**Product**
A two-jaw pneumatic parallel gripper for small pick-and-place robots.

**Who needs it and why**
- Builders of handling machines design it in as a standard unit. They keep their own tool plates, fingers and switches, so those interfaces are fixed.
- It works indoors beside machine tools, in dust and coolant mist.

**Goals**
- Total stroke 19 mm; both jaws move together about the centre.
- Grip 80 N at each jaw at 7 bar, on the outside or inside of the work.
- Fingers reach up to 75 mm from the jaws' centre line.
- Carry 1 kg by friction, moved at 2 g.
- Jaw speed 100 mm/s.
- 5 million cycles between overhauls.

**Limits**
- 90 mm long with jaws closed, 40 mm deep, 65 mm high.
- Mass 500 g without fingers.
- Dry air, 3 to 7 bar, filtered to 40 micron.

**Must fit**
- Tool plate: four M5 screws on 38.1 x 19.05 mm and two 5 mm dowels 38.1 mm apart on the centre line. Mounts by its top or one side.
- Air: M5 ports to ISO 16030, or two holes in the tool plate, 19.05 mm apart and 12.9 mm off the centre line.
- Fingers: two M4 screws 10 mm apart, with 6 mm locating sleeves.
- Switches: 4 mm round magnetic type, changed with the gripper bolted on.

**Business**
- 600 a year.
- Works cost below EUR 250.
- We are a small machining shop. Tooling for the whole product may cost EUR 3,000, and one fitter assembles it with hand tools.

---

**What the fingers ask for**

A 1 kg load moved at 2 g, with its weight in the same direction, pulls with 1 × 3 × 9.81 = 29 N. Two fingers at 80 N hold it if their pads have a friction of at least 29 / 160 = 0.18. Sideways, each finger sees 15 N.

The harder load is the grip itself. At 75 mm, 80 N makes 6 N m on each jaw, and the guides must take that without jamming. A third case comes from careless placing: one finger meets the work first and takes the whole drive force.

**One piston, two ramps**

Two 15 mm cylinders lying along the jaws, tied by racks and a pinion, would give 0.7 × 177 = 124 N each. They need two bores, two pistons and a gear set, which works against the EUR 250 aim. I use one upright piston that drives a double wedge. Its two ramps slope opposite ways, so one piece moves both jaws and keeps them in step.

The ramps stand at 45 degrees, so each jaw travels as far as the piston. A 30 degree ramp would give more force, but the piston would need 16.5 mm of travel. Both the cylinder and the room for the wedge would grow by 7 mm, and the gripper would be about 70 mm high against a limit of 65.

The bore is 22.225 mm and the rod 8 mm. At 7 bar the piston closes with 0.7 × 338 = 236 N and opens with 272 N. That is 118 N and 136 N for each jaw before friction. At a friction of 0.1 the ramp passes tan(45° − 5.7°) = 0.82 of it, or 97 N when closing. Drag in the guides takes an estimated 15 N more and leaves about 80 N. A 20 mm bore would give 92 N, and only 76 N after the ramp.

**Jaws that pass each other**

The jaws leave through the ends of a closed channel, 16 x 19.05 mm. A jaw coming out of a long slot underneath would need a seal along that whole slot. Here a plain rectangular section passes through a wiper of constant shape.

Two jaws meeting in the middle would keep only 24.6 mm of guide when open. I make each one L-shaped, with a half-width tail that passes the other jaw's tail. Each then runs on roof and cover plate over about 50 mm closed and 40 mm open. Getting 40 mm from jaws that meet would lengthen the body by 31 mm, far past the 90 mm limit.

Sideways guidance needs the head's full width. When open, only 0.7 mm of the solid head would remain between the channel walls. Two 3 mm cheeks therefore reach inward above and below the other jaw's stepped tail, and 8.6 mm stays guided. Both jaws are the same piece, turned half round.

**Keeping the wedge upright**

If one finger meets the work first, the wedge is pushed sideways with 236 N, and near the closed end the lift on that ramp acts 16 mm off the axis. The roof over the channel is only 3.95 mm thick and holds a 2 mm seal groove, so it cannot guide the rod. A hardened 5 mm pin in the cover plate runs in a bore in the wedge, and a wear band guides the piston 25 mm above.

The pin takes 236 × (22.7 + 16) / 25 = 365 N. It bends with 365 × 10.3 / 12.3 = about 310 MPa, where hardened bearing steel yields above 1,500 MPa; its fatigue life at the edge of the press seat has to be worked out before release. The ramps also twist the wedge, with 136 N × 4.4 mm = 0.6 N m. Its flat sides run on the floors of the jaws' slots and stop that.

**A cylinder bored in the body**

A liner would add a part and two joints, so the bore is cut straight into the body. It steps from 23.8 to 22.8 to 22.225 mm through cones. The cap's seal then passes the ring groove, and the piston's seal the upper ports, without being cut.

A round cap closes the cylinder under a flat spiral ring. The ring holds 0.7 × 408 = 286 N, or 10 MPa on 30 mm² of groove wall where 7075-T6 yields near 500 MPa, and needs no screws in the crowded mounting face. The piston stops on the cap when closed, and the wedge stops on the cover plate when open.

**Running faces, materials and mass**

Body and cover plate are 7075-T6, hard anodised with PTFE, and serve as the plain bearing themselves. Ball rails would cost more and would have to be kept free of dust. Jaws and wedge are 16MnCr5, case-hardened, ground and plated. At the ends of the stroke the closing ramp overlaps its wall by at least 5 x 3.4 mm, so 167 N gives 10 MPa, and twice that if one finger meets the work first. Piston and cap are 6061-T6.

Above the jaws the body narrows to a 46.5 mm neck. A plain block would weigh about 53 g more and use up the whole mass allowance.

**Coolant, air and switches**

A nitrile wiper sits under a stainless plate at each end. The opening jaws enlarge the room behind them by over 5 cm³, and that air passes through a sintered breather. The same port can take purge air.

M5 ports lie in the front and back, and two drillings lead from the base into the front ports. At 100 mm/s the piston needs 388 mm² × 100 mm/s = 39 cm³/s, which passes a 1.5 mm orifice at 22 m/s. The back pair stays open for fittings and the others are plugged.

A ring magnet in the piston works the switches. Their slots run the full height and the cover plate is notched, so a switch slides in from the jaw side. There is no wiring inside.

**Made 600 a year**

The tooling limit rules out a casting die, so body, plate and jaws are milled from bar. Piston and cap are turned, each with its seal grooves cut in one chucking. The wedge is sawn, turned, milled and ground. The end plates are laser-cut. The only mould is a two-plate one for the wiper. Seals, pins, magnet, wear band, ring, breather, screws and the check valves in the box are bought.

**Assembly and service**

1. Press the dowels into the body and fit the rod seal.
2. Grease the wedge, lay a jaw on each ramp and lower the group into the channel.
3. Press the guide pin into the cover plate, fit the plate, and tighten its screws with the jaws open so that the pin finds its place.
4. Push the piston onto the rod, tighten its screw, then fit cap and ring.
5. Fit wipers, end plates, plugs, breather and labels.

The piston seal is changed from the base without opening the jaw room. A wiper comes off after the finger and four screws. The rod seal needs the piston, the end plates and the cover plate off.

**Check against the brief**

- Stroke: met, 19.05 mm, with the jaws coupled.
- Grip of 80 N: not met. The estimate just reaches it at a friction of 0.1, without margin for the drag of seals and wipers. Run dry, at a friction of 0.2, it may fall to about 50 N, so grease is part of service. Before release the ramps must be set at 40 degrees, which passes 118 × tan(50° − 5.7°) = 115 N instead of 97 N; the gripper grows to about 59 mm high, and pin load and mass must be worked out again. Inside the work, opening with the 45 degree ramps leaves 136 × 0.82 = about 111 N before guide drag, which is still to be worked out for that direction.
- 75 mm fingers: the guides do not jam, as 40 mm stays guided when open and a friction of 0.1 needs only 2 × 0.1 × 75 = 15 mm; grip at that reach is to be tested.
- 1 kg at 2 g: to be tested with the grip; needs pads of at least 0.18 friction to hold at all, and 0.37 for the usual twofold margin against a drop. The pads belong to the builder's fingers, so the instructions ask for 0.37.
- 100 mm/s, 5 million cycles and running from 3 bar: to be tested. Grip at 3 bar is only about 34 N.
- Size: met, 81.2 x 35 x 55.6 mm with jaws closed, or about 59 mm high with 40 degree ramps, against 90 x 40 x 65 mm.
- Mass: 450 g with 45 degree ramps. At 40 degrees, if it grows with the height, it comes to about 450 × 59 / 55.6 = 480 g, too near the 500 g to call met until it is worked out.
- Tool plate, air, finger and switch interfaces: met, with M5 holes on 38.1 x 19.05 mm and 5 mm dowel holes 38.1 mm apart on top and front, M5 ports or base holes 19.05 mm apart and 12.9 mm off centre, M4 holes 10 mm apart with 6 mm seats, and 4.2 mm switch slots.
- Dust and coolant mist: to be tested.
- 600 a year by one fitter with hand tools: not shown; machine and fitting hours have to be worked out.
- Works cost and tooling: not costed, and to be priced before release; the two check valves count in the works cost. One piston, a bore without a liner, plain guides, one jaw design and a single mould serve them.

One hazard and one trade-off remain. A 45 degree wedge does not lock, so the grip goes when the air goes. Two piloted check valves with a hand vent therefore come in the box, one for each air line, and trap the air when fitted next to the gripper or its tool plate. The instructions have the supply shut off and that air vented by hand before anyone works on the fingers or opens the gripper, as trapped air would throw the cap out with up to 286 N once its ring is off. They also require a pressure switch in the machine's supply, which stops the robot when the pressure sinks too low for the load. How long the seals then hold has to be tested. Play costs about 0.18 mm of piston travel at each reversal. The model still has the 45 degree ramps, and the check valves are not in it yet.

design.py (build123d, millimetres) builds the pieces and their assembly, and ends with product, the parts list, where each made piece names the folder of its shop programs. Its other words: bodies: what moves as one, the first standing still; joins: how the copies of a body hold; joints: a tree, each at 0 in the pose drawn; flexible: thin and springy; stops: copies that meet at the end of a range; loops: pins that close a linkage; order: each copy with the way it comes from, and how far; show: about six seconds of the product at work; stands: false if it is held, hung or bolted down; mounted: what a wall, door or bench holds; along: threaded on before the wire is fixed; part_of: the larger machine; yearly: how many are made in a year; spec: the ratings, loads, sizes and flows of such a product; drives: what moves each axis; tools: tool points with their payload.

FILE: design.py
"""Pneumatic double-wedge parallel gripper: 7/8 in bore, 3/4 in stroke, metric threads.

 Air above the piston drives the wedge
down and the jaws out of the two ends; air under the piston draws them in."""
from collections import namedtuple
from functools import cache
from math import cos, pi, radians, sin, sqrt, tan

from build123d import *


INCH = 25.4

# Body. Heights count from the seam with the cover plate.
LENGTH, DEPTH, HEIGHT = 76.5, 35, 49.25
NECK = 46.5
BLEND_R, BLEND_Z = 9.5, 40  # blend from neck to shoulder, and the height of its centre
SLOPE = 15  # fall of the shoulder, degrees
CORNER = 2.7  # 45 degree corner at the shoulder's end
BEVEL = 1.6  # round neck and shoulders, and along the cover plate
EDGE, BASE_EDGE, SEAM_EDGE, LEAD = 0.5, 0.4, 0.25, 0.3
CHANNEL_W, CHANNEL_H = 16, 0.75 * INCH
STROKE = 0.375 * INCH  # of each jaw
PLAY = 0.1  # across jaws, cap and wear band as cut; the coats take up about half of it
RAMP_PLAY = 0.04  # at the outer side of each ramp, likewise
SLOT_PLAY = 0.05  # square to each face of a ramp, as ground: once plated, a jaw still rocks onto its guides and not onto the wedge
LOST = 0.18  # at each reversal, in the play of the coated jaws and ramps
TRAVEL = STROKE + LOST  # of the piston

# Cylinder: each step is a cone that leads a seal in, so no seal is pressed over a groove or a port
BORE = 0.875 * INCH
FLOOR_Z = 23
CAP_BORE, CAP_MOUTH, CAP_SUNK = 15 / 16 * INCH, 24.4, 1.75
PORT_BORE, PORT_BORE_Z = 22.8, 39.55  # holds the cap's seal and the opening ports; the piston's seal passes it freely
CAP_T, CAP_LAND = 4.2, 0.8
SEAT_ANGLE = 30
RING_OD, RING_ID, RING_T, RING_GROOVE_W = 24.6, 21.2, 0.55, 0.65
RING_GAP = (25, 65)  # degrees between the two ends of the spiral
ROD, ROD_PLAY = 8, 0.06  # in the piston's socket
ROD_HOLE = 8.2  # clear of the rod, which is guided by the pin below and the wear band above
ROD_D = ROD - ROD_PLAY
CAP_Z = HEIGHT - CAP_SUNK - CAP_T
SEAT_H, BORE_LEAD = ((wide - narrow) / 2 / tan(radians(SEAT_ANGLE)) for wide, narrow in ((CAP_BORE, PORT_BORE), (PORT_BORE, BORE)))

# O-rings and their grooves: the two that slide are squeezed 11 to 13 per cent, the others about 20
CORD, GROOVE_W = 1.5, 2
CAP_SEAL, CAP_GROOVE = 20, 20.4
PISTON_SEAL, PISTON_GROOVE = 19.5, 19.55
ROD_SEAL, ROD_GROOVE = 7.5, 10.55
ROD_SEAL_Z = 21.05  # the rod's neck stays below the groove when the jaws are closed
SOCKET_CORD, SOCKET_GROOVE, SOCKET_GROOVE_W, SOCKET_SEAL_Z = 1, 9.5, 1.3, 4.65  # on the rod, so that no air passes the piston by its screw
CAP_SEAL_Z = CAP_LAND + GROOVE_W / 2
SEAT_Z = CAP_Z + CAP_LAND + GROOVE_W  # foot of the cap's seat

# Piston: only its wear band and its seal touch the bore
PISTON_D, PISTON_T, PISTON_LAND, PISTON_LEAD = 21.9, 7.4, 0.8, 0.4
BAND_W, BAND_T, BAND_GAP, BAND_GROOVE_W = 2.5, 1, 1.5, 2.6
BOSS_D, BOSS_H = 12, 2.9
MAGNET_OD, MAGNET_ID, MAGNET_T, GLUE = 18, 12, 3, 0.1
SOCKET_Z = 6.5  # where the rod ends
PISTON_HOLE, PISTON_SINK, PISTON_SCREW_L = 4.5, 9.4, 10
M4_SUNK_HEAD = 8.96  # ISO 10642
MAGNET_SEAT_D, MAGNET_SEAT_H = MAGNET_OD + GLUE, MAGNET_T + GLUE
BAND_GROOVE = BORE - PLAY - 2 * BAND_T
BAND_Z = PISTON_LAND + BAND_GROOVE_W / 2
PISTON_H = PISTON_T + BOSS_H
PISTON_Z = CAP_Z - PISTON_H
PISTON_SEAL_Z = 2 * PISTON_LAND + BAND_GROOVE_W + GROOVE_W / 2

# Wedge with rod: two 45 degree ramps side by side, so each jaw travels as far as the piston.
# Its two flat sides run on the floors of the jaws' slots and keep it from turning
RAMP_H, RAMP_W = 9, 4.5
RAMP_OPEN, RAMP_CLOSE = 14.5, -9.7  # where the opening and the closing face meet the top
RAMP_TIP, RAMP_EDGE = 0.8, 0.6  # cut off each sharp corner, and off the edges that face the slot's corners
RAMP_CLEAR = 0.3  # each ramp stands this far off the middle plane
ROOT_R = 0.5  # in the inside corners of the hardened pieces
ROD_LEAD = 0.7
ROD_NECK_D, ROD_NECK_W, ROD_NECK_FLAT = 7.7, 1, 0.7  # run-out for the grinding wheel
WEDGE_L = 2 * (RAMP_H - RAMP_CLOSE - RAMP_TIP)
WEDGE_H = PISTON_Z + SOCKET_Z - TRAVEL

# Pins: the guide pin takes the wedge's side load when one finger meets the work first
GUIDE_PIN_D, GUIDE_PIN_L, GUIDE_PLAY = 5, 22, 0.06
DOWEL_D, DOWEL_L, DOWEL_PLAY = 3, 10, 0.04
PRESS = 0.02
VENT_FLAT = 0.2  # along the guide pin; air and grease leave the blind bore by it

# Jaws
JAW_W, JAW_H = CHANNEL_W - PLAY, CHANNEL_H - PLAY
JAW_END, JAW_CORNER = 40.6, 0.8
JAW_RELIEF = 0.3  # round the rod and the guide pin
FINGER_PITCH = 10
JAW_Z = CHANNEL_H / 2
SLOT_DEPTH, SLOT_R = RAMP_W + RAMP_PLAY, 0.65  # walls and floor are ground, and the wheel runs out in this radius
PIN_RELIEF = GUIDE_PIN_D / 2 + JAW_RELIEF

# Each head reaches inward with two cheeks of the channel's full width, which run on both walls over the whole stroke.
# The end of the other jaw's tail is stepped down to nest between them
JAW_HEAD, CHEEK_X, CHEEK_T = 23.9, 16, 3
NEST_GAP, NEST_R, TAIL_GAP = 0.5, 3, 0.4  # the jaws never touch each other
CHEEK_CORNER, TAIL_CORNER = 1.5, 2.2
JAW_TAIL, TAIL_STEP = NEST_GAP - JAW_HEAD, NEST_GAP - CHEEK_X
FORK_H = JAW_H - 2 * CHEEK_T
TAIL_H = FORK_H - 2 * NEST_GAP

# Sealing at the jaws
RECESS_W, RECESS_H, RECESS_DEPTH, RECESS_R = 31.2, 27.5, 2.6, 2.5
GLAND_RIM, GLAND_DEPTH, MOUTH_R = 2.4, 1.2, 1.2
END_PLATE_T, END_PLATE_PLAY, WINDOW_GAP, END_PLATE_HOLE = 1.2, 0.3, 1.35, 2.9
END_SCREWS = [(u * 12.6, v * 6.35) for u in (-1, 1) for v in (-1, 1)]
END_SCREW_L = 5
WIPER_T, WIPER_H, WIPER_PLAY = 1.5, 2.6, 0.15
LIP_IN, LIP_OUT = (0.5, -0.3), (1.05, 0.5)  # distance from the jaw at the root and at the tip
GLAND_W, GLAND_H = CHANNEL_W + 2 * GLAND_RIM, CHANNEL_H + 2 * GLAND_RIM

# Cover plate
PLATE_T = 0.25 * INCH
COVER_ROW = 12.5
COVER_SCREWS = [(x, y) for x in (-27, 0, 27) for y in (-COVER_ROW, COVER_ROW)]
COVER_DOWELS = [(s * 18, s * COVER_ROW) for s in (1, -1)]
COVER_SCREW_L = 10

# DirectConnect pattern on base and front: 4 x M5 on 1.5 x 0.75 in, two 5 H7 dowel holes between them
PATTERN_X, PATTERN_Y = 1.5 * INCH, 0.75 * INCH
FRONT_PATTERN_Z = HEIGHT - 1.125 * INCH
BASE_SCREWS = [(u * PATTERN_X / 2, v * PATTERN_Y / 2) for u in (-1, 1) for v in (-1, 1)]
BASE_DOWELS = [(u * PATTERN_X / 2, 0) for u in (-1, 1)]
FRONT_SCREWS = [(x, FRONT_PATTERN_Z + y) for x, y in BASE_SCREWS]
FRONT_DOWELS = [(x, FRONT_PATTERN_Z) for x, _ in BASE_DOWELS]
THROUGH_BOLTS = [(u * 1.875 * INCH / 2, INCH) for u in (-1, 1)]

# Air ports: M5 x 0.8 in front and back, for ISO 16030 fittings; M4 manifold ports in the base
PORT_X, BASE_PORT_Y = 0.375 * INCH, -12.9
OPEN_Z, CLOSE_Z = HEIGHT - 0.25 * INCH, HEIGHT - 24.5
ORIFICE_D, ORIFICE_DROPS = 1.5, (0.7, 1.3)  # below the port's centre, to pass under the cap and under the piston
FRONT_PORTS = [(PORT_X, OPEN_Z), (-PORT_X, CLOSE_Z)]
FRONT_ORIFICES = [(x, z - drop) for (x, z), drop in zip(FRONT_PORTS, ORIFICE_DROPS)]
BASE_PORTS = [(x, BASE_PORT_Y) for x, _ in FRONT_PORTS]
BACK_PORTS = [(0, 41.75), (0, 21.9)]  # the open pair; their core holes run into the cylinder above and below the piston
PURGE = (JAW_TAIL, 14)  # at the gap behind the back jaw's tail: the wedge room breathes through it
PLUG_L = 4  # screwed home, it stops in its thread's run-out and leaves the way from the base open
BASE_PLUG_L = 3  # a longer one would meet the plug of the upper front port; the air pushes it with 9 N
PLUG_SUNK = 0.3

# C-slots for 4 mm round magnetic switches
SENSOR_X, SENSOR_W, SENSOR_DEPTH = 10.15, 3.3, 5.2
SENSOR_Y, SENSOR_NOTCH_W = 14.6, 4.6  # they run right through, so switches slide in past the cover plate
SENSOR_SLOTS = [(s * SENSOR_X, SENSOR_Y) for s in (-1, 1)]

# Engraved arrows beside the ports
ARROW_GAP, ARROW_L, ARROW_BARB, ARROW_DEPTH = 0.55, 2.9, 1.3, 0.25
FRONT_ARROW_DROP, FRONT_ARROW_H = 7, 0.9
BASE_ARROW_Y, BASE_ARROW_H = -16.1, 0.65

# Blank labels on the shoulder blends, and how far round the blend each one reaches
LABEL_L, LABEL_W, LABEL_T, LABEL_R = 25, 12, 0.1, 1.5
RED_LABEL_TO, WHITE_LABEL_TO = 74, 47

# Holes: finished size and depth, mouth chamfer, drill size and depth, thread pitch, drill point
Drilling = namedtuple("Drilling", "d depth mouth core drilled pitch point", defaults=(0, 140))
BASE_THREAD = Drilling(5, 10, 5.7, 4.2, 12.5, 0.8)
FRONT_THREAD = Drilling(5, 7.4, 5.7, 4.2, 8.7, 0.8, 180)
DOWEL_HOLE = Drilling(5, 6.35, 5.6, 4.8, 7)
BOLT_HOLE = Drilling(6.75, DEPTH, 7.4, 6.75, DEPTH, 0, 180)
AIR_PORT = Drilling(5, 5.7, 5.9, 4.2, 7.5, 0.8, 180)  # the 4.5 of full thread of ISO 16030 and the tap's lead, depth
BASE_PORT_HOLES = [Drilling(4, depth, 4.9, 3.3, HEIGHT - z + 0.8, 0.7)  # down into the front ports; the short one is tapped through
                   for (_, z), depth in zip(FRONT_PORTS, (6, 4.4))]
FRONT_ORIFICE, PURGE_WAY = (Drilling(ORIFICE_D, n, 0, ORIFICE_D, n) for n in (14, 10))
SENSOR_HOLE = Drilling(4.2, HEIGHT, 0, 4.2, HEIGHT, 0, 180)
COVER_THREAD = Drilling(3, 7.8, 3.5, 2.5, 9.3, 0.5)
COVER_DOWEL_HOLE = Drilling(DOWEL_D - PRESS, 6, 3.6, 2.8, 7)
END_THREAD = Drilling(2.5, 4.5, 2.9, 2.05, 5.5, 0.45)
PLATE_DOWEL_HOLE = Drilling(DOWEL_D + DOWEL_PLAY, PLATE_T, 3.6, DOWEL_D + DOWEL_PLAY, PLATE_T, 0, 180)
GUIDE_PIN_SEAT = Drilling(GUIDE_PIN_D - PRESS, PLATE_T, 5.6, 4.8, PLATE_T, 0, 180)  # right through: the whole plate holds the pin upright
COUNTERBORE = Drilling(6, 3.3, 6.4, 3.4, PLATE_T, 0, 180)
ROD_THREAD = Drilling(4, 7.5, 4.6, 3.3, 8.9, 0.7)
GUIDE_BORE = Drilling(GUIDE_PIN_D + GUIDE_PLAY, 17.5, 5.7, 4.9, 18.3, 0, 180)
FINGER_THREAD = Drilling(4, 10, 0, 3.3, 12, 0.7)
SLEEVE_SEAT = Drilling(6, 2.5, 6.6, 6, 2.5, 0, 180)  # 6 H7 for a locating sleeve

# Faces of the body, each seen from outside
BASE = Plane.XY.offset(HEIGHT)
FRONT = Plane.XZ.offset(DEPTH / 2)
BACK = Plane((0, DEPTH / 2, 0), x_dir=(-1, 0, 0), z_dir=(0, 1, 0))
SEAM = Plane((0, 0, 0), x_dir=(1, 0, 0), z_dir=(0, 0, -1))
ENDS = [Plane((s * LENGTH / 2, 0, JAW_Z), x_dir=(0, s, 0), z_dir=(s, 0, 0)) for s in (1, -1)]
JAW_FACE = Plane.YZ.offset(JAW_END)
FINGER_HOLES = [(0, s * FINGER_PITCH / 2) for s in (-1, 1)]


def turned(*profile):
    """A solid of revolution about z through (radius, z) corners."""
    with BuildPart() as part:
        with BuildSketch(Plane.XZ):
            Polygon(*dict.fromkeys(profile), align=None)
        revolve(axis=Axis.Z)
    return part.part


def point_length(d, angle):
    return round(d / 2 / tan(radians(angle / 2)), 3)


def drilled(face, places, hole):
    """The metal that a hole takes away at each place on a face."""
    mouth = max(hole.mouth, hole.d)
    shape = turned((0, 0), (mouth / 2, 0), (hole.d / 2, (hole.d - mouth) / 2), (hole.d / 2, -hole.depth), (hole.core / 2, -hole.depth),
                   (hole.core / 2, -hole.drilled), (0, -hole.drilled - point_length(hole.core, hole.point)))
    return [face.location * Pos(*place) * shape for place in places]


def countersunk(face, places, d, mouth):
    """A chamfer at the far end of a through hole."""
    return [face.location * Pos(*place) * turned((0, 0), (mouth / 2, 0), (d / 2, (d - mouth) / 2), (0, (d - mouth) / 2)) for place in places]


def blend_point(angle, inset=0):
    """On the right shoulder's blend, so many degrees round from the neck."""
    r = BLEND_R - inset
    return NECK / 2 + BLEND_R - r * cos(radians(angle)), BLEND_Z - r * sin(radians(angle))


def shoulder(past=0):
    """Corners of the right side from the base down: neck, blend, slope and corner, run on by past at both ends."""
    x, z = blend_point(90 - SLOPE)
    knee = z - (LENGTH / 2 - CORNER - x) * tan(radians(SLOPE))
    return [(NECK / 2, HEIGHT + past), blend_point(0), (x, z), (LENGTH / 2 - CORNER, knee), (LENGTH / 2 + past, knee - CORNER - past)]


def octagon(w, h, corner):
    """A rectangle with its corners cut at 45 degrees, counter-clockwise."""
    x, y = w / 2, h / 2
    return [(x, corner - y), (x, y - corner), (x - corner, y), (corner - x, y), (-x, y - corner), (-x, corner - y), (corner - x, -y), (x - corner, -y)]


def box_outline(x0, x1, y0, y1):
    return [(x1, y0), (x1, y1), (x0, y1), (x0, y0)]


def jaw_section(gap=0):
    """The section of a jaw's head, or an outline that far outside it."""
    return octagon(JAW_W + 2 * gap, JAW_H + 2 * gap, JAW_CORNER + gap * (2 - sqrt(2)))


def arrows(x, y, half):
    """(tail, barb, tip, barb) of the two arrows at a port: they point outward at the opening ports, which lie at +x."""
    tail, tip, back = (ARROW_GAP, ARROW_GAP + ARROW_L, -ARROW_BARB) if x > 0 else (ARROW_GAP + ARROW_L, ARROW_GAP, ARROW_BARB)
    return [[(x + s * tail, y), (x + s * (tip + back), y + half), (x + s * tip, y), (x + s * (tip + back), y - half)] for s in (-1, 1)]


FRONT_ARROWS = [arrow for x, z in FRONT_PORTS for arrow in arrows(x, z - FRONT_ARROW_DROP, FRONT_ARROW_H)]
BASE_ARROWS = [arrow for x, _ in BASE_PORTS for arrow in arrows(x, BASE_ARROW_Y, BASE_ARROW_H)]


def engraved(face, marks):
    """V-grooves for the three strokes of each arrow."""
    grooves = []
    for tail, barb, tip, other_barb in marks:
        for end in (tail, barb, other_barb):
            with BuildPart() as groove:
                with BuildSketch(face):
                    SlotCenterPoint(tuple((a + b) / 2 for a, b in zip(tip, end)), end, 2 * ARROW_DEPTH)
                extrude(amount=-0.9 * ARROW_DEPTH, taper=45)
            grooves.append(groove.part)
    return grooves


def seal_pockets():
    """At both ends, across the seam: the recess for the end plate, the gland for the wiper and the chamfer at the channel's mouth."""
    with BuildPart() as pockets:
        for end in ENDS:
            with BuildSketch(end):
                RectangleRounded(RECESS_W + 2 * LEAD, RECESS_H + 2 * LEAD, RECESS_R + LEAD)
            extrude(amount=-LEAD, taper=45)
            with BuildSketch(end):
                RectangleRounded(RECESS_W, RECESS_H, RECESS_R)
            extrude(amount=-RECESS_DEPTH)
            with BuildSketch(end):
                RectangleRounded(GLAND_W, GLAND_H, RECESS_R)
            extrude(amount=-RECESS_DEPTH - GLAND_DEPTH)
            with BuildSketch(end.offset(-RECESS_DEPTH - GLAND_DEPTH)):
                RectangleRounded(CHANNEL_W + 2 * LEAD, CHANNEL_H + 2 * LEAD, MOUTH_R + LEAD)
            extrude(amount=-LEAD, taper=45)
    return pockets.part


@cache
def make_body():
    past = 5
    top, start, tangent, knee, end = shoulder(past)
    with BuildPart() as body:
        # T outline, bevelled round neck and shoulders
        with BuildSketch(Plane.XZ):
            with BuildLine():
                Polyline((0, top[1]), top, start)
                RadiusArc(start, tangent, -BLEND_R)
                Polyline(tangent, knee, end, (end[0], 0), (0, 0))
                mirror(about=Plane.YZ)
            make_face()
        extrude(amount=DEPTH / 2, both=True)
        sides = body.faces().filter_by(Plane.XZ).edges()
        chamfer([e for e in sides if end[1] < e.center().Z < top[1] - 1], BEVEL)
        with BuildSketch():
            Polygon(*octagon(LENGTH, DEPTH, EDGE), align=None)
        extrude(amount=HEIGHT, mode=Mode.INTERSECT)
        chamfer(body.faces().sort_by(Axis.Z)[-1].edges(), BASE_EDGE)
        chamfer(body.faces().sort_by(Axis.Z)[0].edges(), SEAM_EDGE)

        # Jaw channel
        with BuildSketch(Plane.YZ):
            y = CHANNEL_W / 2
            Polygon((-y - LEAD, 0), (y + LEAD, 0), (y, LEAD), (y, CHANNEL_H), (-y, CHANNEL_H), (-y, LEAD), align=None)
        extrude(amount=LENGTH / 2, both=True, mode=Mode.SUBTRACT)
        add(seal_pockets(), mode=Mode.SUBTRACT)

        # Cylinder: mouth, ring groove, cap seat, port bore, lead-in, bore, rod hole and rod seal groove
        cap, port, rod, ring_z = CAP_BORE / 2, PORT_BORE / 2, ROD_HOLE / 2, HEIGHT - CAP_SUNK
        with BuildSketch(Plane.XZ):
            Polygon((0, HEIGHT), (CAP_MOUTH / 2, HEIGHT), (cap, HEIGHT + cap - CAP_MOUTH / 2), (cap, SEAT_Z + SEAT_H), (port, SEAT_Z),
                    (port, PORT_BORE_Z), (BORE / 2, PORT_BORE_Z - BORE_LEAD), (BORE / 2, FLOOR_Z), (rod, FLOOR_Z),
                    (rod, CHANNEL_H + LEAD), (rod + LEAD, CHANNEL_H), (0, CHANNEL_H), align=None)
            with Locations((0, ring_z)):
                Rectangle(RING_OD / 2, RING_GROOVE_W, align=Align.MIN)
            with Locations((0, ROD_SEAL_Z - GROOVE_W / 2)):
                Rectangle(ROD_GROOVE / 2, GROOVE_W, align=Align.MIN)
        revolve(axis=Axis.Z, mode=Mode.SUBTRACT)

        # Sensor slots
        for amount, extra, taper in ((SENSOR_DEPTH, 0, 0), (BASE_EDGE, BASE_EDGE, 45)):
            with BuildSketch(BACK):
                with Locations(*[(x, HEIGHT / 2) for x, _ in SENSOR_SLOTS]):
                    Rectangle(SENSOR_W + 2 * extra, HEIGHT + past)
            extrude(amount=-amount, taper=taper, mode=Mode.SUBTRACT)

        for cuts in (
            drilled(BASE, SENSOR_SLOTS, SENSOR_HOLE),
            # Mounting holes
            drilled(BASE, BASE_SCREWS, BASE_THREAD) + drilled(BASE, BASE_DOWELS, DOWEL_HOLE),
            drilled(FRONT, FRONT_SCREWS, FRONT_THREAD) + drilled(FRONT, FRONT_DOWELS, DOWEL_HOLE) + drilled(FRONT, THROUGH_BOLTS, BOLT_HOLE),
            countersunk(BACK, THROUGH_BOLTS, BOLT_HOLE.d, BOLT_HOLE.mouth),
            # Air ways
            [cut for place, hole in zip(BASE_PORTS, BASE_PORT_HOLES) for cut in drilled(BASE, [place], hole)],
            drilled(FRONT, FRONT_PORTS, AIR_PORT) + drilled(BACK, [*BACK_PORTS, PURGE], AIR_PORT),
            drilled(FRONT, FRONT_ORIFICES, FRONT_ORIFICE) + drilled(BACK, [PURGE], PURGE_WAY),
            # Holes for the cover plate and the end plates
            drilled(SEAM, COVER_SCREWS, COVER_THREAD) + drilled(SEAM, [(x, -y) for x, y in COVER_DOWELS], COVER_DOWEL_HOLE),
            [cut for face in ENDS for cut in drilled(face.offset(-RECESS_DEPTH), END_SCREWS, END_THREAD)],
            engraved(FRONT, FRONT_ARROWS) + engraved(BASE, BASE_ARROWS),
        ):
            add(cuts, mode=Mode.SUBTRACT)
    return body.part


@cache
def make_cover_plate():
    """Its inner face is z = 0."""
    outer = SEAM.offset(PLATE_T)
    with BuildPart() as plate:
        with BuildSketch():
            Polygon(*octagon(LENGTH, DEPTH, EDGE), align=None)
        extrude(amount=-PLATE_T)
        chamfer(plate.faces().sort_by(Axis.Z)[-1].edges(), SEAM_EDGE)
        for plane, width, bevel in ((Plane.YZ, DEPTH, BEVEL), (Plane.XZ, LENGTH, EDGE)):
            with BuildSketch(plane):
                Polygon(*octagon(width, 2 * PLATE_T, bevel), align=None)
            extrude(amount=LENGTH, both=True, mode=Mode.INTERSECT)
        add(seal_pockets(), mode=Mode.SUBTRACT)
        with BuildSketch():  # notches for the switches
            with Locations(*[(x, DEPTH / 2) for x, _ in SENSOR_SLOTS]):
                SlotCenterToCenter(DEPTH - 2 * SENSOR_Y, SENSOR_NOTCH_W, rotation=90)
        extrude(amount=-PLATE_T, mode=Mode.SUBTRACT)
        add(drilled(outer, COVER_SCREWS, COUNTERBORE), mode=Mode.SUBTRACT)
        add(drilled(Plane.XY, COVER_DOWELS, PLATE_DOWEL_HOLE) + drilled(Plane.XY, [(0, 0)], GUIDE_PIN_SEAT), mode=Mode.SUBTRACT)
    return plate.part


def pocket(plane, outline, depth, root=ROOT_R, rounded=()):
    """The metal that a pocket with rounded floor corners takes away, along the plane's normal; the corners named are rounded in plan too."""
    with BuildPart() as room:
        with BuildSketch(plane) as plan:
            Polygon(*outline, align=None)
            if rounded:
                fillet([plan.vertices().sort_by_distance(corner)[0] for corner in rounded], NEST_R)
        extrude(amount=depth, dir=plane.z_dir)
        fillet(room.faces().sort_by(Axis(plane.origin, plane.z_dir))[-1].edges(), root)
    return room.part


def above_and_below(half):
    """An outline from its upper half, as (x, z)."""
    return half + [(x, -z) for x, z in reversed(half)]


def slot_outline(past=0):
    """The slanted slot in a jaw as (x, z) from the jaw's middle, run on by past; its upright wall clears the rod."""
    shift, play = JAW_Z - TRAVEL - RAMP_H, SLOT_PLAY * sqrt(2)
    opening, closing = RAMP_OPEN + shift + play, RAMP_CLOSE + shift - play
    relief, z, tail = -(ROD / 2 + TRAVEL + JAW_RELIEF), JAW_H / 2 + past, JAW_TAIL - past
    return [(opening - z, -z), (opening + z, z), (relief, z), (relief, relief - closing), (tail, tail - closing), (tail, -z)]


@cache
def make_jaw():
    """The right jaw; x = 0 is the gripper's middle when it is closed."""
    with BuildPart() as jaw:
        with BuildSketch(Plane.YZ.offset(JAW_TAIL)):
            Polygon(*jaw_section(), align=None)
        extrude(amount=JAW_END - JAW_TAIL)
        chamfer(jaw.faces().sort_by(Axis.X)[-1].edges(), BASE_EDGE)

        # The tail is half as wide as the head and passes the other jaw's tail; the cheeks are left standing
        side, tail = Plane.XZ.offset(-JAW_W), Plane.XZ.offset(TAIL_GAP / 2)
        z = FORK_H / 2
        fork = above_and_below([(-LENGTH, JAW_H), (CHEEK_X, JAW_H), (CHEEK_X, z + CHEEK_CORNER), (CHEEK_X + CHEEK_CORNER, z), (JAW_HEAD, z)])
        add(pocket(side, fork, JAW_W + TAIL_GAP / 2, rounded=above_and_below([(JAW_HEAD, z)])), mode=Mode.SUBTRACT)

        # The tail's end is stepped down
        z = TAIL_H / 2
        with BuildSketch(Plane.XZ) as steps:
            Polygon(*above_and_below([(-LENGTH, JAW_H), (TAIL_STEP, JAW_H), (TAIL_STEP, z), (JAW_TAIL + TAIL_CORNER, z), (JAW_TAIL, z - TAIL_CORNER)]), align=None)
            fillet([steps.vertices().sort_by_distance(corner)[0] for corner in above_and_below([(TAIL_STEP, z)])], NEST_R)
        extrude(amount=JAW_W, both=True, mode=Mode.SUBTRACT)

        # Slot for one ramp of the wedge, its lead-in, and room for the guide pin
        add(pocket(side, slot_outline(2), JAW_W + SLOT_DEPTH, SLOT_R), mode=Mode.SUBTRACT)
        with BuildSketch(tail):
            Polygon(*slot_outline(2), align=None)
            offset(amount=LEAD, kind=Kind.INTERSECTION)
        extrude(amount=LEAD, taper=45, mode=Mode.SUBTRACT)
        add(pocket(side, box_outline(-TRAVEL - PIN_RELIEF, PIN_RELIEF, -JAW_H, 0), JAW_W + PIN_RELIEF), mode=Mode.SUBTRACT)

        # Finger mounting
        add(drilled(JAW_FACE, FINGER_HOLES, FINGER_THREAD), mode=Mode.SUBTRACT)
        add(drilled(JAW_FACE, FINGER_HOLES, SLEEVE_SEAT), mode=Mode.SUBTRACT)
    return jaw.part


def ramp_faces(stock=0, past=2):
    """Both ends of the front ramp as (x, z), clockwise, with stock on the working faces and run on by past."""
    opening, closing = RAMP_OPEN - RAMP_H + stock * sqrt(2), RAMP_CLOSE - RAMP_H - stock * sqrt(2)
    nose, top = RAMP_OPEN - RAMP_TIP, RAMP_H + past
    return ([(nose, top), (nose, nose - opening), (opening - past, -past)],
            [(-WEDGE_L / 2, -past), (-WEDGE_L / 2, -WEDGE_L / 2 - closing), (closing + top, top)])


@cache
def make_wedge():
    """Double wedge with its rod"""
    with BuildPart() as wedge:
        # A ramp is left standing on each side of a flat block; the two are joined where they cross
        Box(WEDGE_L, 2 * RAMP_W, RAMP_H, align=(Align.CENTER, Align.CENTER, Align.MIN))
        nose, (_, toe, heel) = ramp_faces()
        ends = (nose + [(WEDGE_L, nose[-1][1]), (WEDGE_L, heel[1])], [heel, (-WEDGE_L, heel[1]), (-WEDGE_L, toe[1] - WEDGE_L / 2)])
        inward = Plane((0, -RAMP_W, 0), x_dir=(1, 0, 0), z_dir=(0, 1, 0))
        for outline in ends:
            cut = pocket(inward, [(x, -z) for x, z in outline], RAMP_W + RAMP_CLEAR)
            add([cut, Rot(0, 0, 180) * cut], mode=Mode.SUBTRACT)
        outer = [e for e in wedge.edges() if abs(e.center().Y) > RAMP_W - 0.01]
        chamfer([e for e in outer if abs((e % 0).X * (e % 0).Z) > 0.4], RAMP_EDGE)

        # Rod, with a neck at its root and a lead-in for its seal
        r, neck = ROD_D / 2, RAMP_H + ROD_NECK_W
        with BuildSketch(Plane.XZ):
            Polygon((0, RAMP_H), (ROD_NECK_D / 2, RAMP_H), (ROD_NECK_D / 2, RAMP_H + ROD_NECK_FLAT), (r, neck), (r, WEDGE_H - ROD_LEAD),
                    (r - ROD_LEAD * tan(radians(SEAT_ANGLE)), WEDGE_H), (0, WEDGE_H), align=None)
        revolve(axis=Axis.Z)
        add(drilled(Plane.XY.offset(WEDGE_H), [(0, 0)], ROD_THREAD) + drilled(SEAM, [(0, 0)], GUIDE_BORE), mode=Mode.SUBTRACT)
    return wedge.part


@cache
def make_piston():
    """A disc with a stop boss above, and the magnet's seat and the rod's socket below; the rod side is z = 0"""
    r, seat, socket = PISTON_D / 2, MAGNET_SEAT_D / 2, ROD / 2
    with BuildPart() as piston:
        with BuildSketch(Plane.XZ):
            Polygon((seat + LEAD, 0), (r - PISTON_LEAD, 0), (r, PISTON_LEAD), (r, PISTON_T - LEAD), (r - LEAD, PISTON_T),
                    (BOSS_D / 2, PISTON_T), (BOSS_D / 2, PISTON_H - LEAD), (BOSS_D / 2 - LEAD, PISTON_H),
                    (PISTON_SINK / 2, PISTON_H), (PISTON_HOLE / 2, PISTON_H - (PISTON_SINK - PISTON_HOLE) / 2),
                    (PISTON_HOLE / 2, SOCKET_Z), (socket, SOCKET_Z), (socket, MAGNET_SEAT_H + LEAD), (socket + LEAD, MAGNET_SEAT_H),
                    (seat, MAGNET_SEAT_H), (seat, LEAD), align=None)
            for root, z, width in ((BAND_GROOVE, BAND_Z, BAND_GROOVE_W), (PISTON_GROOVE, PISTON_SEAL_Z, GROOVE_W)):
                with Locations((root / 2, z)):
                    Rectangle(CORD, width, align=(Align.MIN, Align.CENTER), mode=Mode.SUBTRACT)
            with Locations((0, SOCKET_SEAL_Z)):
                Rectangle(SOCKET_GROOVE / 2, SOCKET_GROOVE_W, align=(Align.MIN, Align.CENTER), mode=Mode.SUBTRACT)
        revolve(axis=Axis.Z)
    return piston.part


@cache
def make_cap():
    """A spigot with its seal groove under a conical rim; the inner face is z = 0."""
    rim, spigot, foot = (CAP_BORE - PLAY) / 2, (PORT_BORE - PLAY) / 2, SEAT_Z - CAP_Z
    with BuildPart() as cap:
        with BuildSketch(Plane.XZ):
            Polygon((0, 0), (spigot - LEAD, 0), (spigot, LEAD), (spigot, foot), (rim, foot + SEAT_H), (rim, CAP_T), (0, CAP_T), align=None)
            with Locations((CAP_GROOVE / 2, CAP_SEAL_Z)):
                Rectangle(CORD, GROOVE_W, align=(Align.MIN, Align.CENTER), mode=Mode.SUBTRACT)
        revolve(axis=Axis.Z)
    return cap.part


@cache
def make_wiper():
    """A flange that the end plate squeezes, and a lip that is drawn a little into the jaw"""
    with BuildPart() as wiper:
        with BuildSketch():
            RectangleRounded(GLAND_W - 2 * WIPER_PLAY, GLAND_H - 2 * WIPER_PLAY, RECESS_R - WIPER_PLAY)
        extrude(amount=WIPER_T)
        for root, gaps, mode in ((WIPER_T, LIP_OUT, Mode.ADD), (0, LIP_IN, Mode.SUBTRACT)):
            for z, gap in zip((root, WIPER_H), gaps):
                with BuildSketch(Plane.XY.offset(z)):
                    Polygon(*jaw_section(gap), align=None)
            loft(ruled=True, mode=mode)
    return wiper.part


@cache
def make_end_plate():
    """Holds a wiper in its gland"""
    with BuildPart() as plate:
        with BuildSketch():
            RectangleRounded(RECESS_W - 2 * END_PLATE_PLAY, RECESS_H - 2 * END_PLATE_PLAY, RECESS_R - END_PLATE_PLAY)
            Polygon(*jaw_section(WINDOW_GAP), align=None, mode=Mode.SUBTRACT)
            with Locations(*END_SCREWS):
                Circle(END_PLATE_HOLE / 2, mode=Mode.SUBTRACT)
        extrude(amount=END_PLATE_T)
    return plate.part


def make_retaining_ring():
    """Two-turn spiral ring as fitted: one turn thick between its ends."""
    with BuildPart() as ring:
        with BuildSketch():
            Circle(RING_OD / 2)
            Circle(RING_ID / 2, mode=Mode.SUBTRACT)
        extrude(amount=RING_T)
        with BuildSketch():
            Polygon((0, 0), *[(RING_OD * cos(radians(a)), RING_OD * sin(radians(a))) for a in RING_GAP], align=None)
        extrude(amount=RING_T / 2, mode=Mode.SUBTRACT)
    return ring.part


def make_o_ring(bore, cord=CORD):
    with BuildPart() as ring:
        Torus((bore + cord) / 2, cord / 2)
    return ring.part


def make_magnet():
    """Ring magnet for the switches"""
    with BuildPart() as magnet:
        with BuildSketch():
            Circle(MAGNET_OD / 2)
            Circle(MAGNET_ID / 2, mode=Mode.SUBTRACT)
        extrude(amount=MAGNET_T)
        chamfer(magnet.edges().filter_by(GeomType.CIRCLE), LEAD)
    return magnet.part


def make_wear_band():
    """A length of guide strip as it lies in the piston's groove; its gap faces the front, where there is no load"""
    with BuildPart() as band:
        with BuildSketch():
            Circle(BAND_GROOVE / 2 + BAND_T)
            Circle(BAND_GROOVE / 2, mode=Mode.SUBTRACT)
            Rectangle(BAND_GAP, BORE, align=(Align.CENTER, Align.MAX), mode=Mode.SUBTRACT)
        extrude(amount=BAND_W / 2, both=True)
    return band.part


def make_pin(d, length):
    with BuildPart() as pin:
        Cylinder(d / 2, length, align=(Align.CENTER, Align.CENTER, Align.MIN))
        chamfer(pin.edges().filter_by(GeomType.CIRCLE), LEAD)
    return pin.part


def make_guide_pin():
    """Keeps the wedge centred"""
    with BuildPart() as pin:
        add(make_pin(GUIDE_PIN_D, GUIDE_PIN_L))
        split(bisect_by=Plane.XZ.offset(VENT_FLAT - GUIDE_PIN_D / 2))
    return pin.part


def socket_screw(d, length, head, key, socket_depth):
    """A shank down from z = 0, a head through (radius, z) corners and a hexagon socket."""
    tip, top = 0.12 * d, head[-1][1]
    with BuildPart() as screw:
        add(turned((0, -length), (d / 2 - tip, -length), (d / 2, tip - length), *head, (0, top)))
        with BuildSketch(Plane.XY.offset(top)):
            RegularPolygon(key / 2, 6, major_radius=False)
        extrude(amount=-socket_depth, mode=Mode.SUBTRACT)
    return screw.part


def make_plug(d, length):
    """ISO 4026; the breather has the same outline"""
    return socket_screw(d, length, [(d / 2, -0.08 * d), (0.42 * d, 0)], d / 2, length / 2)


def make_cover_screw():
    """ISO 4762 M3"""
    return socket_screw(3, COVER_SCREW_L, [(1.5, 0), (2.75, 0), (2.75, 2.7), (2.5, 3)], 2.5, 1.65)


def make_end_screw():
    """ISO 7380 M2.5"""
    return socket_screw(2.5, END_SCREW_L, [(1.25, 0), (2.35, 0), (2.35, 0.25), (2.1, 0.65), (1.6, 1.1), (0.95, 1.4)], 1.5, 0.85)


def make_piston_screw():
    """ISO 10642 M4"""
    return socket_screw(4, PISTON_SCREW_L, [(2, 2 - M4_SUNK_HEAD / 2), (M4_SUNK_HEAD / 2, 0)], 2.5, 1.75)


def make_label(reach):
    """A film that lies on the right shoulder's blend down to that angle, in the body's coordinates."""
    x, z = blend_point(reach)
    on_arc = BLEND_R * radians(reach)
    upper = Vector(NECK / 2, 0, BLEND_Z + max(LABEL_W - on_arc, 0))
    chord = upper - Vector(x, 0, z)
    with BuildPart() as label:
        with BuildSketch(Plane.XZ):
            with BuildLine():
                RadiusArc(blend_point(0), blend_point(reach), -BLEND_R)
                RadiusArc(blend_point(0, LABEL_T), blend_point(reach, LABEL_T), LABEL_T - BLEND_R)
                Line(blend_point(reach), blend_point(reach, LABEL_T))
                Polyline(blend_point(0), (NECK / 2, HEIGHT), (NECK / 2 + LABEL_T, HEIGHT), blend_point(0, LABEL_T))
            make_face()
        extrude(amount=LABEL_L, both=True)
        with BuildSketch(Plane(upper - chord / 2, x_dir=chord, z_dir=chord.cross(Vector(0, 1, 0)))):
            RectangleRounded(chord.length - 2 * LABEL_T, LABEL_L, LABEL_R)
        extrude(amount=BLEND_R / 2, both=True, mode=Mode.INTERSECT)
    return label.part


if __name__ == "__main__":
    seam, half_turn = Pos(0, 0, PLATE_T), Rot(0, 0, 180)
    piston_at = seam * Pos(0, 0, PISTON_Z)
    cap_at = seam * Pos(0, 0, CAP_Z)

    def on(face, place, sunk):
        return seam * face.location * Pos(*place, -sunk)

    jaw, wiper, end_plate = make_jaw(), make_wiper(), make_end_plate()
    plug, base_plug = make_plug(AIR_PORT.d, PLUG_L), make_plug(BASE_PORT_HOLES[0].d, BASE_PLUG_L)
    dowel, cover_screw, end_screw = make_pin(DOWEL_D, DOWEL_L), make_cover_screw(), make_end_screw()

    assembly = Compound(children=[
        seam * make_body(),  # Body-1
        seam * make_cover_plate(),  # Cover plate-1
        seam * Pos(0, 0, JAW_Z) * jaw,  # Jaw-1
        seam * Pos(0, 0, JAW_Z) * half_turn * jaw,  # Jaw-2
        seam * Pos(0, 0, TRAVEL) * make_wedge(),  # Wedge-1
        piston_at * make_piston(),  # Piston-1
        piston_at * Pos(0, 0, GLUE) * make_magnet(),  # Magnet-1
        piston_at * Pos(0, 0, BAND_Z) * make_wear_band(),  # Wear band-1
        piston_at * Pos(0, 0, PISTON_SEAL_Z) * make_o_ring(PISTON_SEAL),  # Piston seal-1
        piston_at * Pos(0, 0, SOCKET_SEAL_Z) * make_o_ring(ROD_SEAL, SOCKET_CORD),  # Socket seal-1
        piston_at * Pos(0, 0, PISTON_H - (PISTON_SINK - M4_SUNK_HEAD) / 2) * make_piston_screw(),  # Piston screw-1
        seam * Pos(0, 0, ROD_SEAL_Z) * make_o_ring(ROD_SEAL),  # Rod seal-1
        cap_at * make_cap(),  # Cap-1
        cap_at * Pos(0, 0, CAP_SEAL_Z) * make_o_ring(CAP_SEAL),  # Cap seal-1
        cap_at * Pos(0, 0, CAP_T) * make_retaining_ring(),  # Retaining ring-1
        seam * Pos(0, 0, -GUIDE_PIN_SEAT.depth) * make_guide_pin(),  # Guide pin-1
        *[seam * Pos(x, y, COVER_DOWEL_HOLE.depth - DOWEL_L) * dowel for x, y in COVER_DOWELS],  # Dowel
        *[on(SEAM.offset(PLATE_T), place, COUNTERBORE.depth) * cover_screw for place in COVER_SCREWS],  # Cover screw
        *[on(end, (0, 0), RECESS_DEPTH + GLAND_DEPTH) * wiper for end in ENDS],  # Jaw wiper
        *[on(end, (0, 0), RECESS_DEPTH) * end_plate for end in ENDS],  # End plate
        *[on(end, place, RECESS_DEPTH - END_PLATE_T) * end_screw for end in ENDS for place in END_SCREWS],  # End screw
        *[on(FRONT, place, PLUG_SUNK) * plug for place in FRONT_PORTS],  # Front plug
        *[on(BASE, place, PLUG_SUNK) * base_plug for place in BASE_PORTS],  # Base plug
        on(BACK, PURGE, PLUG_SUNK) * plug,  # Breather-1
        seam * half_turn * make_label(RED_LABEL_TO),  # Red label-1
        seam * make_label(WHITE_LABEL_TO),  # White label-1
    ])


def copies(name, first, last):
    return [f"{name}-{k}" for k in range(first, last + 1)]


def step(pieces, way, travel):
    return {"put": pieces, "from": way, "travel": travel}


UP, DOWN, AHEAD, BEHIND, RIGHT, LEFT = [0, 0, 1], [0, 0, -1], [0, -1, 0], [0, 1, 0], [1, 0, 0], [-1, 0, 0]
JAW_LINE = PLATE_T + JAW_Z
RAMP_LINE = PLATE_T + TRAVEL + RAMP_H / 2

# Supply: dry air at 3 to 7 bar from an outside four-way valve, through the two open ports in the back.
# The upper port opens the jaws and the lower one closes them; the one near the end holds the breather, or takes purge air.
# To use the front ports, their plugs move to the back.
# Plugs go in with thread sealant; piston screw (2 N m), cover screws and end screws with medium threadlocker.
# Seals, rod, ramps and guides take PTFE grease; the cover screws are tightened with the jaws open, so that the guide pin finds its place.
# There is no wiring inside: the machine's own switches slide into the two slots and sense the piston's magnet.
BAR = 7
OPENING_N = round(BAR / 10 * pi / 4 * BORE ** 2)
CLOSING_N = round(BAR / 10 * pi / 4 * (BORE ** 2 - ROD ** 2))
FINGER_L = 75  # from the jaws' line to the grip, at the longest
PAYLOAD = 1  # kg
SWAY_N = round(PAYLOAD / 2 * 3 * 9.81)  # across each finger: half the load, on its side and moved at 2 g
HARD_COAT = "#a39979 anodised aluminium"  # filled with PTFE, as is the wedge's nickel

product = {
    "name": "Pneumatic parallel gripper, double wedge, 22 mm bore, 19 mm stroke",
    "yearly": 600,
    "pieces": {
        "Body": {"folder": "body", "material": "aluminium 7075-T6", "finish": HARD_COAT},
        "Cover plate": {"folder": "cover_plate", "material": "aluminium 7075-T6", "finish": HARD_COAT},
        "Jaw": {"folder": "jaw", "material": "case-hardening steel 16MnCr5", "finish": "hard chrome steel"},
        "Wedge": {"folder": "wedge", "material": "case-hardening steel 16MnCr5", "finish": "nickel"},
        "Piston": {"folder": "piston", "material": "aluminium 6061-T6", "finish": "anodised aluminium"},
        "Cap": {"folder": "cap", "material": "aluminium 6061-T6", "finish": "#abab96 anodised aluminium"},
        "Jaw wiper": {"folder": "jaw_wiper", "material": "rubber NBR", "finish": "black rubber"},
        "End plate": {"folder": "end_plate", "material": "stainless steel 304", "finish": "stainless steel"},
        "Magnet": {"bought": f"ring magnet NdFeB {MAGNET_OD} x {MAGNET_ID} x {MAGNET_T}, axial, nickel plated", "material": "NdFeB", "finish": "nickel", "grams": 3.2},
        "Wear band": {"bought": f"piston guide strip {BAND_W} x {BAND_T}, carbon-filled PTFE, cut to length", "material": "PTFE", "finish": "dark grey plastic", "grams": 0.35, "flexible": True},
        "Piston seal": {"bought": f"ORING {PISTON_SEAL}x{CORD}", "material": "rubber NBR"},
        "Rod seal": {"bought": f"ORING {ROD_SEAL}x{CORD}", "material": "rubber NBR"},
        "Socket seal": {"bought": f"ORING {ROD_SEAL}x{SOCKET_CORD}", "material": "rubber NBR"},
        "Cap seal": {"bought": f"ORING {CAP_SEAL}x{CORD}", "material": "rubber NBR"},
        "Retaining ring": {"bought": f"internal spiral retaining ring for a {CAP_BORE:.1f} mm bore", "material": "spring steel", "finish": "steel", "grams": 0.4, "flexible": True},
        "Piston screw": {"bought": f"ISO10642 M4x{PISTON_SCREW_L}"},
        "Guide pin": {"bought": f"hardened dowel pin {GUIDE_PIN_D} m6 x {GUIDE_PIN_L} with air-vent flat", "material": "bearing steel 100Cr6", "finish": "steel", "grams": 3.3},
        "Dowel": {"bought": f"ISO2338 {DOWEL_D}x{DOWEL_L}"},
        "Cover screw": {"bought": f"ISO4762 M3x{COVER_SCREW_L}", "finish": "blackened steel"},
        "End screw": {"bought": f"ISO7380 M2.5x{END_SCREW_L}"},
        "Front plug": {"bought": f"ISO4026 M5x{PLUG_L}", "finish": "blackened steel"},
        "Base plug": {"bought": f"ISO4026 M4x{BASE_PLUG_L}", "finish": "blackened steel"},
        "Breather": {"bought": f"flush breather plug M5 x {PLUG_L}, porous sintered bronze, hexagon socket", "material": "sintered bronze", "finish": "bronze", "grams": 0.4,
                     "threads": [{"male": True, "d": AIR_PORT.d, "pitch": AIR_PORT.pitch, "from": [0, 0, 0], "to": [0, 0, -PLUG_L]}]},
        "Red label": {"bought": f"self-adhesive label {LABEL_L} x {LABEL_W}, red", "material": "PET", "finish": "#f0505a plastic", "grams": 0.05},
        "White label": {"bought": f"self-adhesive label {LABEL_L} x {LABEL_W}, white", "material": "PET", "finish": "white plastic", "grams": 0.05},
    },
    "bodies": {
        "housing": ["Body-1"],
        "piston": ["Piston-1", "Wedge-1", "Magnet-1", "Wear band-1", "Piston seal-1", "Socket seal-1", "Piston screw-1"],
        "right jaw": ["Jaw-1"],
        "left jaw": ["Jaw-2"],
    },
    "joins": [
        ["Guide pin-1", "Cover plate-1", "press"],  # flush with the outer face, flat to the back; retaining compound fills the flat within the seat
        ["Dowel-1", "Body-1", "press"],
        ["Dowel-2", "Body-1", "press"],
        ["Magnet-1", "Piston-1", "glue"],
        ["Retaining ring-1", "Body-1", "snap"],
        ["Red label-1", "Body-1", "glue"],
        ["White label-1", "Body-1", "glue"],
    ],
    "joints": [
        {"name": "piston", "type": "slide", "on": "housing", "moves": "piston", "at": [0, 0, PLATE_T + PISTON_Z], "axis": DOWN, "range": [0, TRAVEL]},
        {"name": "right jaw", "type": "slide", "on": "housing", "moves": "right jaw", "at": [JAW_HEAD, 0, JAW_LINE], "axis": RIGHT, "range": [0, TRAVEL]},
        {"name": "left jaw", "type": "slide", "on": "housing", "moves": "left jaw", "at": [-JAW_HEAD, 0, JAW_LINE], "axis": LEFT, "range": [0, TRAVEL]},
    ],
    "loops": [  # no pins: each is a flat ramp that slides between the two walls of a jaw's slot
        {"between": ["right jaw", "piston"], "type": "slot", "at": [0, -RAMP_W / 2, RAMP_LINE], "axis": BEHIND, "along": [1, 0, 1]},
        {"between": ["left jaw", "piston"], "type": "slot", "at": [0, RAMP_W / 2, RAMP_LINE], "axis": BEHIND, "along": [-1, 0, 1]},
    ],
    "stops": [
        {"joint": "piston", "at": 0, "between": ["Piston-1", "Cap-1"]},
        {"joint": "piston", "at": TRAVEL, "between": ["Wedge-1", "Cover plate-1"]},
    ],
    # A cylinder has no peak: rated is its closing force and peak its opening force, both lasting and before friction
    "drives": [{"joint": "piston", "by": ["Body-1", "Piston-1"], "rated": CLOSING_N, "peak": OPENING_N, "speed": 100, "brake": False}],
    # The load hangs between two gripper fingers that the buyer makes, half on each jaw
    "tools": [{"on": "Jaw-1", "at": [JAW_END, 0, JAW_LINE], "payload_kg": PAYLOAD}],
    "order": [
        {"put": ["Body-1"]},
        step(copies("Dowel", 1, 2), DOWN, 12),
        step(["Rod seal-1"], DOWN, 25),
        {"group": "wedge and jaws", "steps": [{"put": ["Wedge-1"]}, step(["Jaw-1"], AHEAD, 20), step(["Jaw-2"], BEHIND, 20)]},
        step(["@wedge and jaws"], DOWN, 45),
        {"group": "cover", "steps": [{"put": ["Cover plate-1"]}, step(["Guide pin-1"], UP, 10)]},
        step(["@cover"], DOWN, 20),
        step(copies("Cover screw", 1, 6), DOWN, 15),
        {"group": "piston", "steps": [{"put": ["Piston-1"]}, step(["Socket seal-1"], DOWN, 8), step(["Magnet-1"], DOWN, 8),
                                      step(["Piston seal-1"], UP, 8), step(["Wear band-1"], DOWN, 6)]},
        step(["@piston"], UP, 20),
        step(["Piston screw-1"], UP, 20),
        {"group": "cap", "steps": [{"put": ["Cap-1"]}, step(["Cap seal-1"], DOWN, 6)]},
        step(["@cap"], UP, 10),
        step(["Retaining ring-1"], UP, 5),
        step(["Jaw wiper-1"], RIGHT, 10),
        step(["End plate-1"], RIGHT, 10),
        step(copies("End screw", 1, 4), RIGHT, 12),
        step(["Jaw wiper-2"], LEFT, 10),
        step(["End plate-2"], LEFT, 10),
        step(copies("End screw", 5, 8), LEFT, 12),
        step(copies("Front plug", 1, 2), AHEAD, 8),
        step(copies("Base plug", 1, 2), UP, 8),
        step(["Breather-1"], BEHIND, 8),
        step(["Red label-1"], [-1, 0, 1], 20),
        step(["White label-1"], [1, 0, 1], 20),
    ],
    "show": [
        {"move": {"piston": TRAVEL}, "seconds": 1.2},
        {"move": {"piston": TRAVEL / 4}, "seconds": 1},
        {"move": {"piston": TRAVEL}, "seconds": 0.8},
        {"move": {"piston": 0}, "seconds": 1},
        {"move": {"piston": TRAVEL * 3 / 4}, "seconds": 1},
        {"move": {"piston": 0}, "seconds": 1},
    ],
    "stands": False,
    "mounted": ["Body-1"],
    "part_of": "pick-and-place robot",
    "spec": {
        "size": [2 * JAW_END, DEPTH, HEIGHT + PLATE_T],
        "grams": 450,
        "mates": [["Body-1", "M5"], ["Jaw-1", "M4"], ["Jaw-2", "M4"]],
        # One piston works both jaws, so each is given half of its force; the grip is that of coated, greased ramps and guides (friction 0.1 or less) at full pressure
        "work": [{"drive": "piston", "by": "fluid", "out": jaw_joint, "travel": STROKE, "newtons": 80, "rated": CLOSING_N / 2} for jaw_joint in ("right jaw", "left jaw")],
        "loads": [
            {"in": "Body-1", "bar": BAR},
            {"on": "Jaw-1", "newtons": OPENING_N / 2, "way": LEFT, "at": [JAW_END, 0, JAW_LINE]},
            {"on": "Jaw-2", "newtons": OPENING_N / 2, "way": RIGHT, "at": [-JAW_END, 0, JAW_LINE]},
            {"on": "Jaw-1", "newtons": CLOSING_N / 2, "way": RIGHT, "at": [JAW_END, 0, JAW_LINE - FINGER_L]},
            {"on": "Jaw-2", "newtons": CLOSING_N / 2, "way": LEFT, "at": [-JAW_END, 0, JAW_LINE - FINGER_L]},
            {"on": "Wedge-1", "newtons": CLOSING_N, "way": RIGHT, "at": [0, 0, RAMP_LINE]},  # one finger meets the work first
            {"on": "Jaw-1", "newtons": SWAY_N, "way": BEHIND, "at": [JAW_END, 0, JAW_LINE - FINGER_L]},
            {"on": "Jaw-2", "newtons": SWAY_N, "way": BEHIND, "at": [-JAW_END, 0, JAW_LINE - FINGER_L]},
        ],
        "flows": [{"of": "air", "bar": BAR, "in": [x, DEPTH / 2 - 1, PLATE_T + z], "out": [0, -BOSS_D * 3 / 4, PLATE_T + chamber], "bore": 1}
                  for (x, z), chamber in zip(BACK_PORTS, (CAP_Z - BOSS_H / 2, (FLOOR_Z + PISTON_Z) / 2))],
    },
}
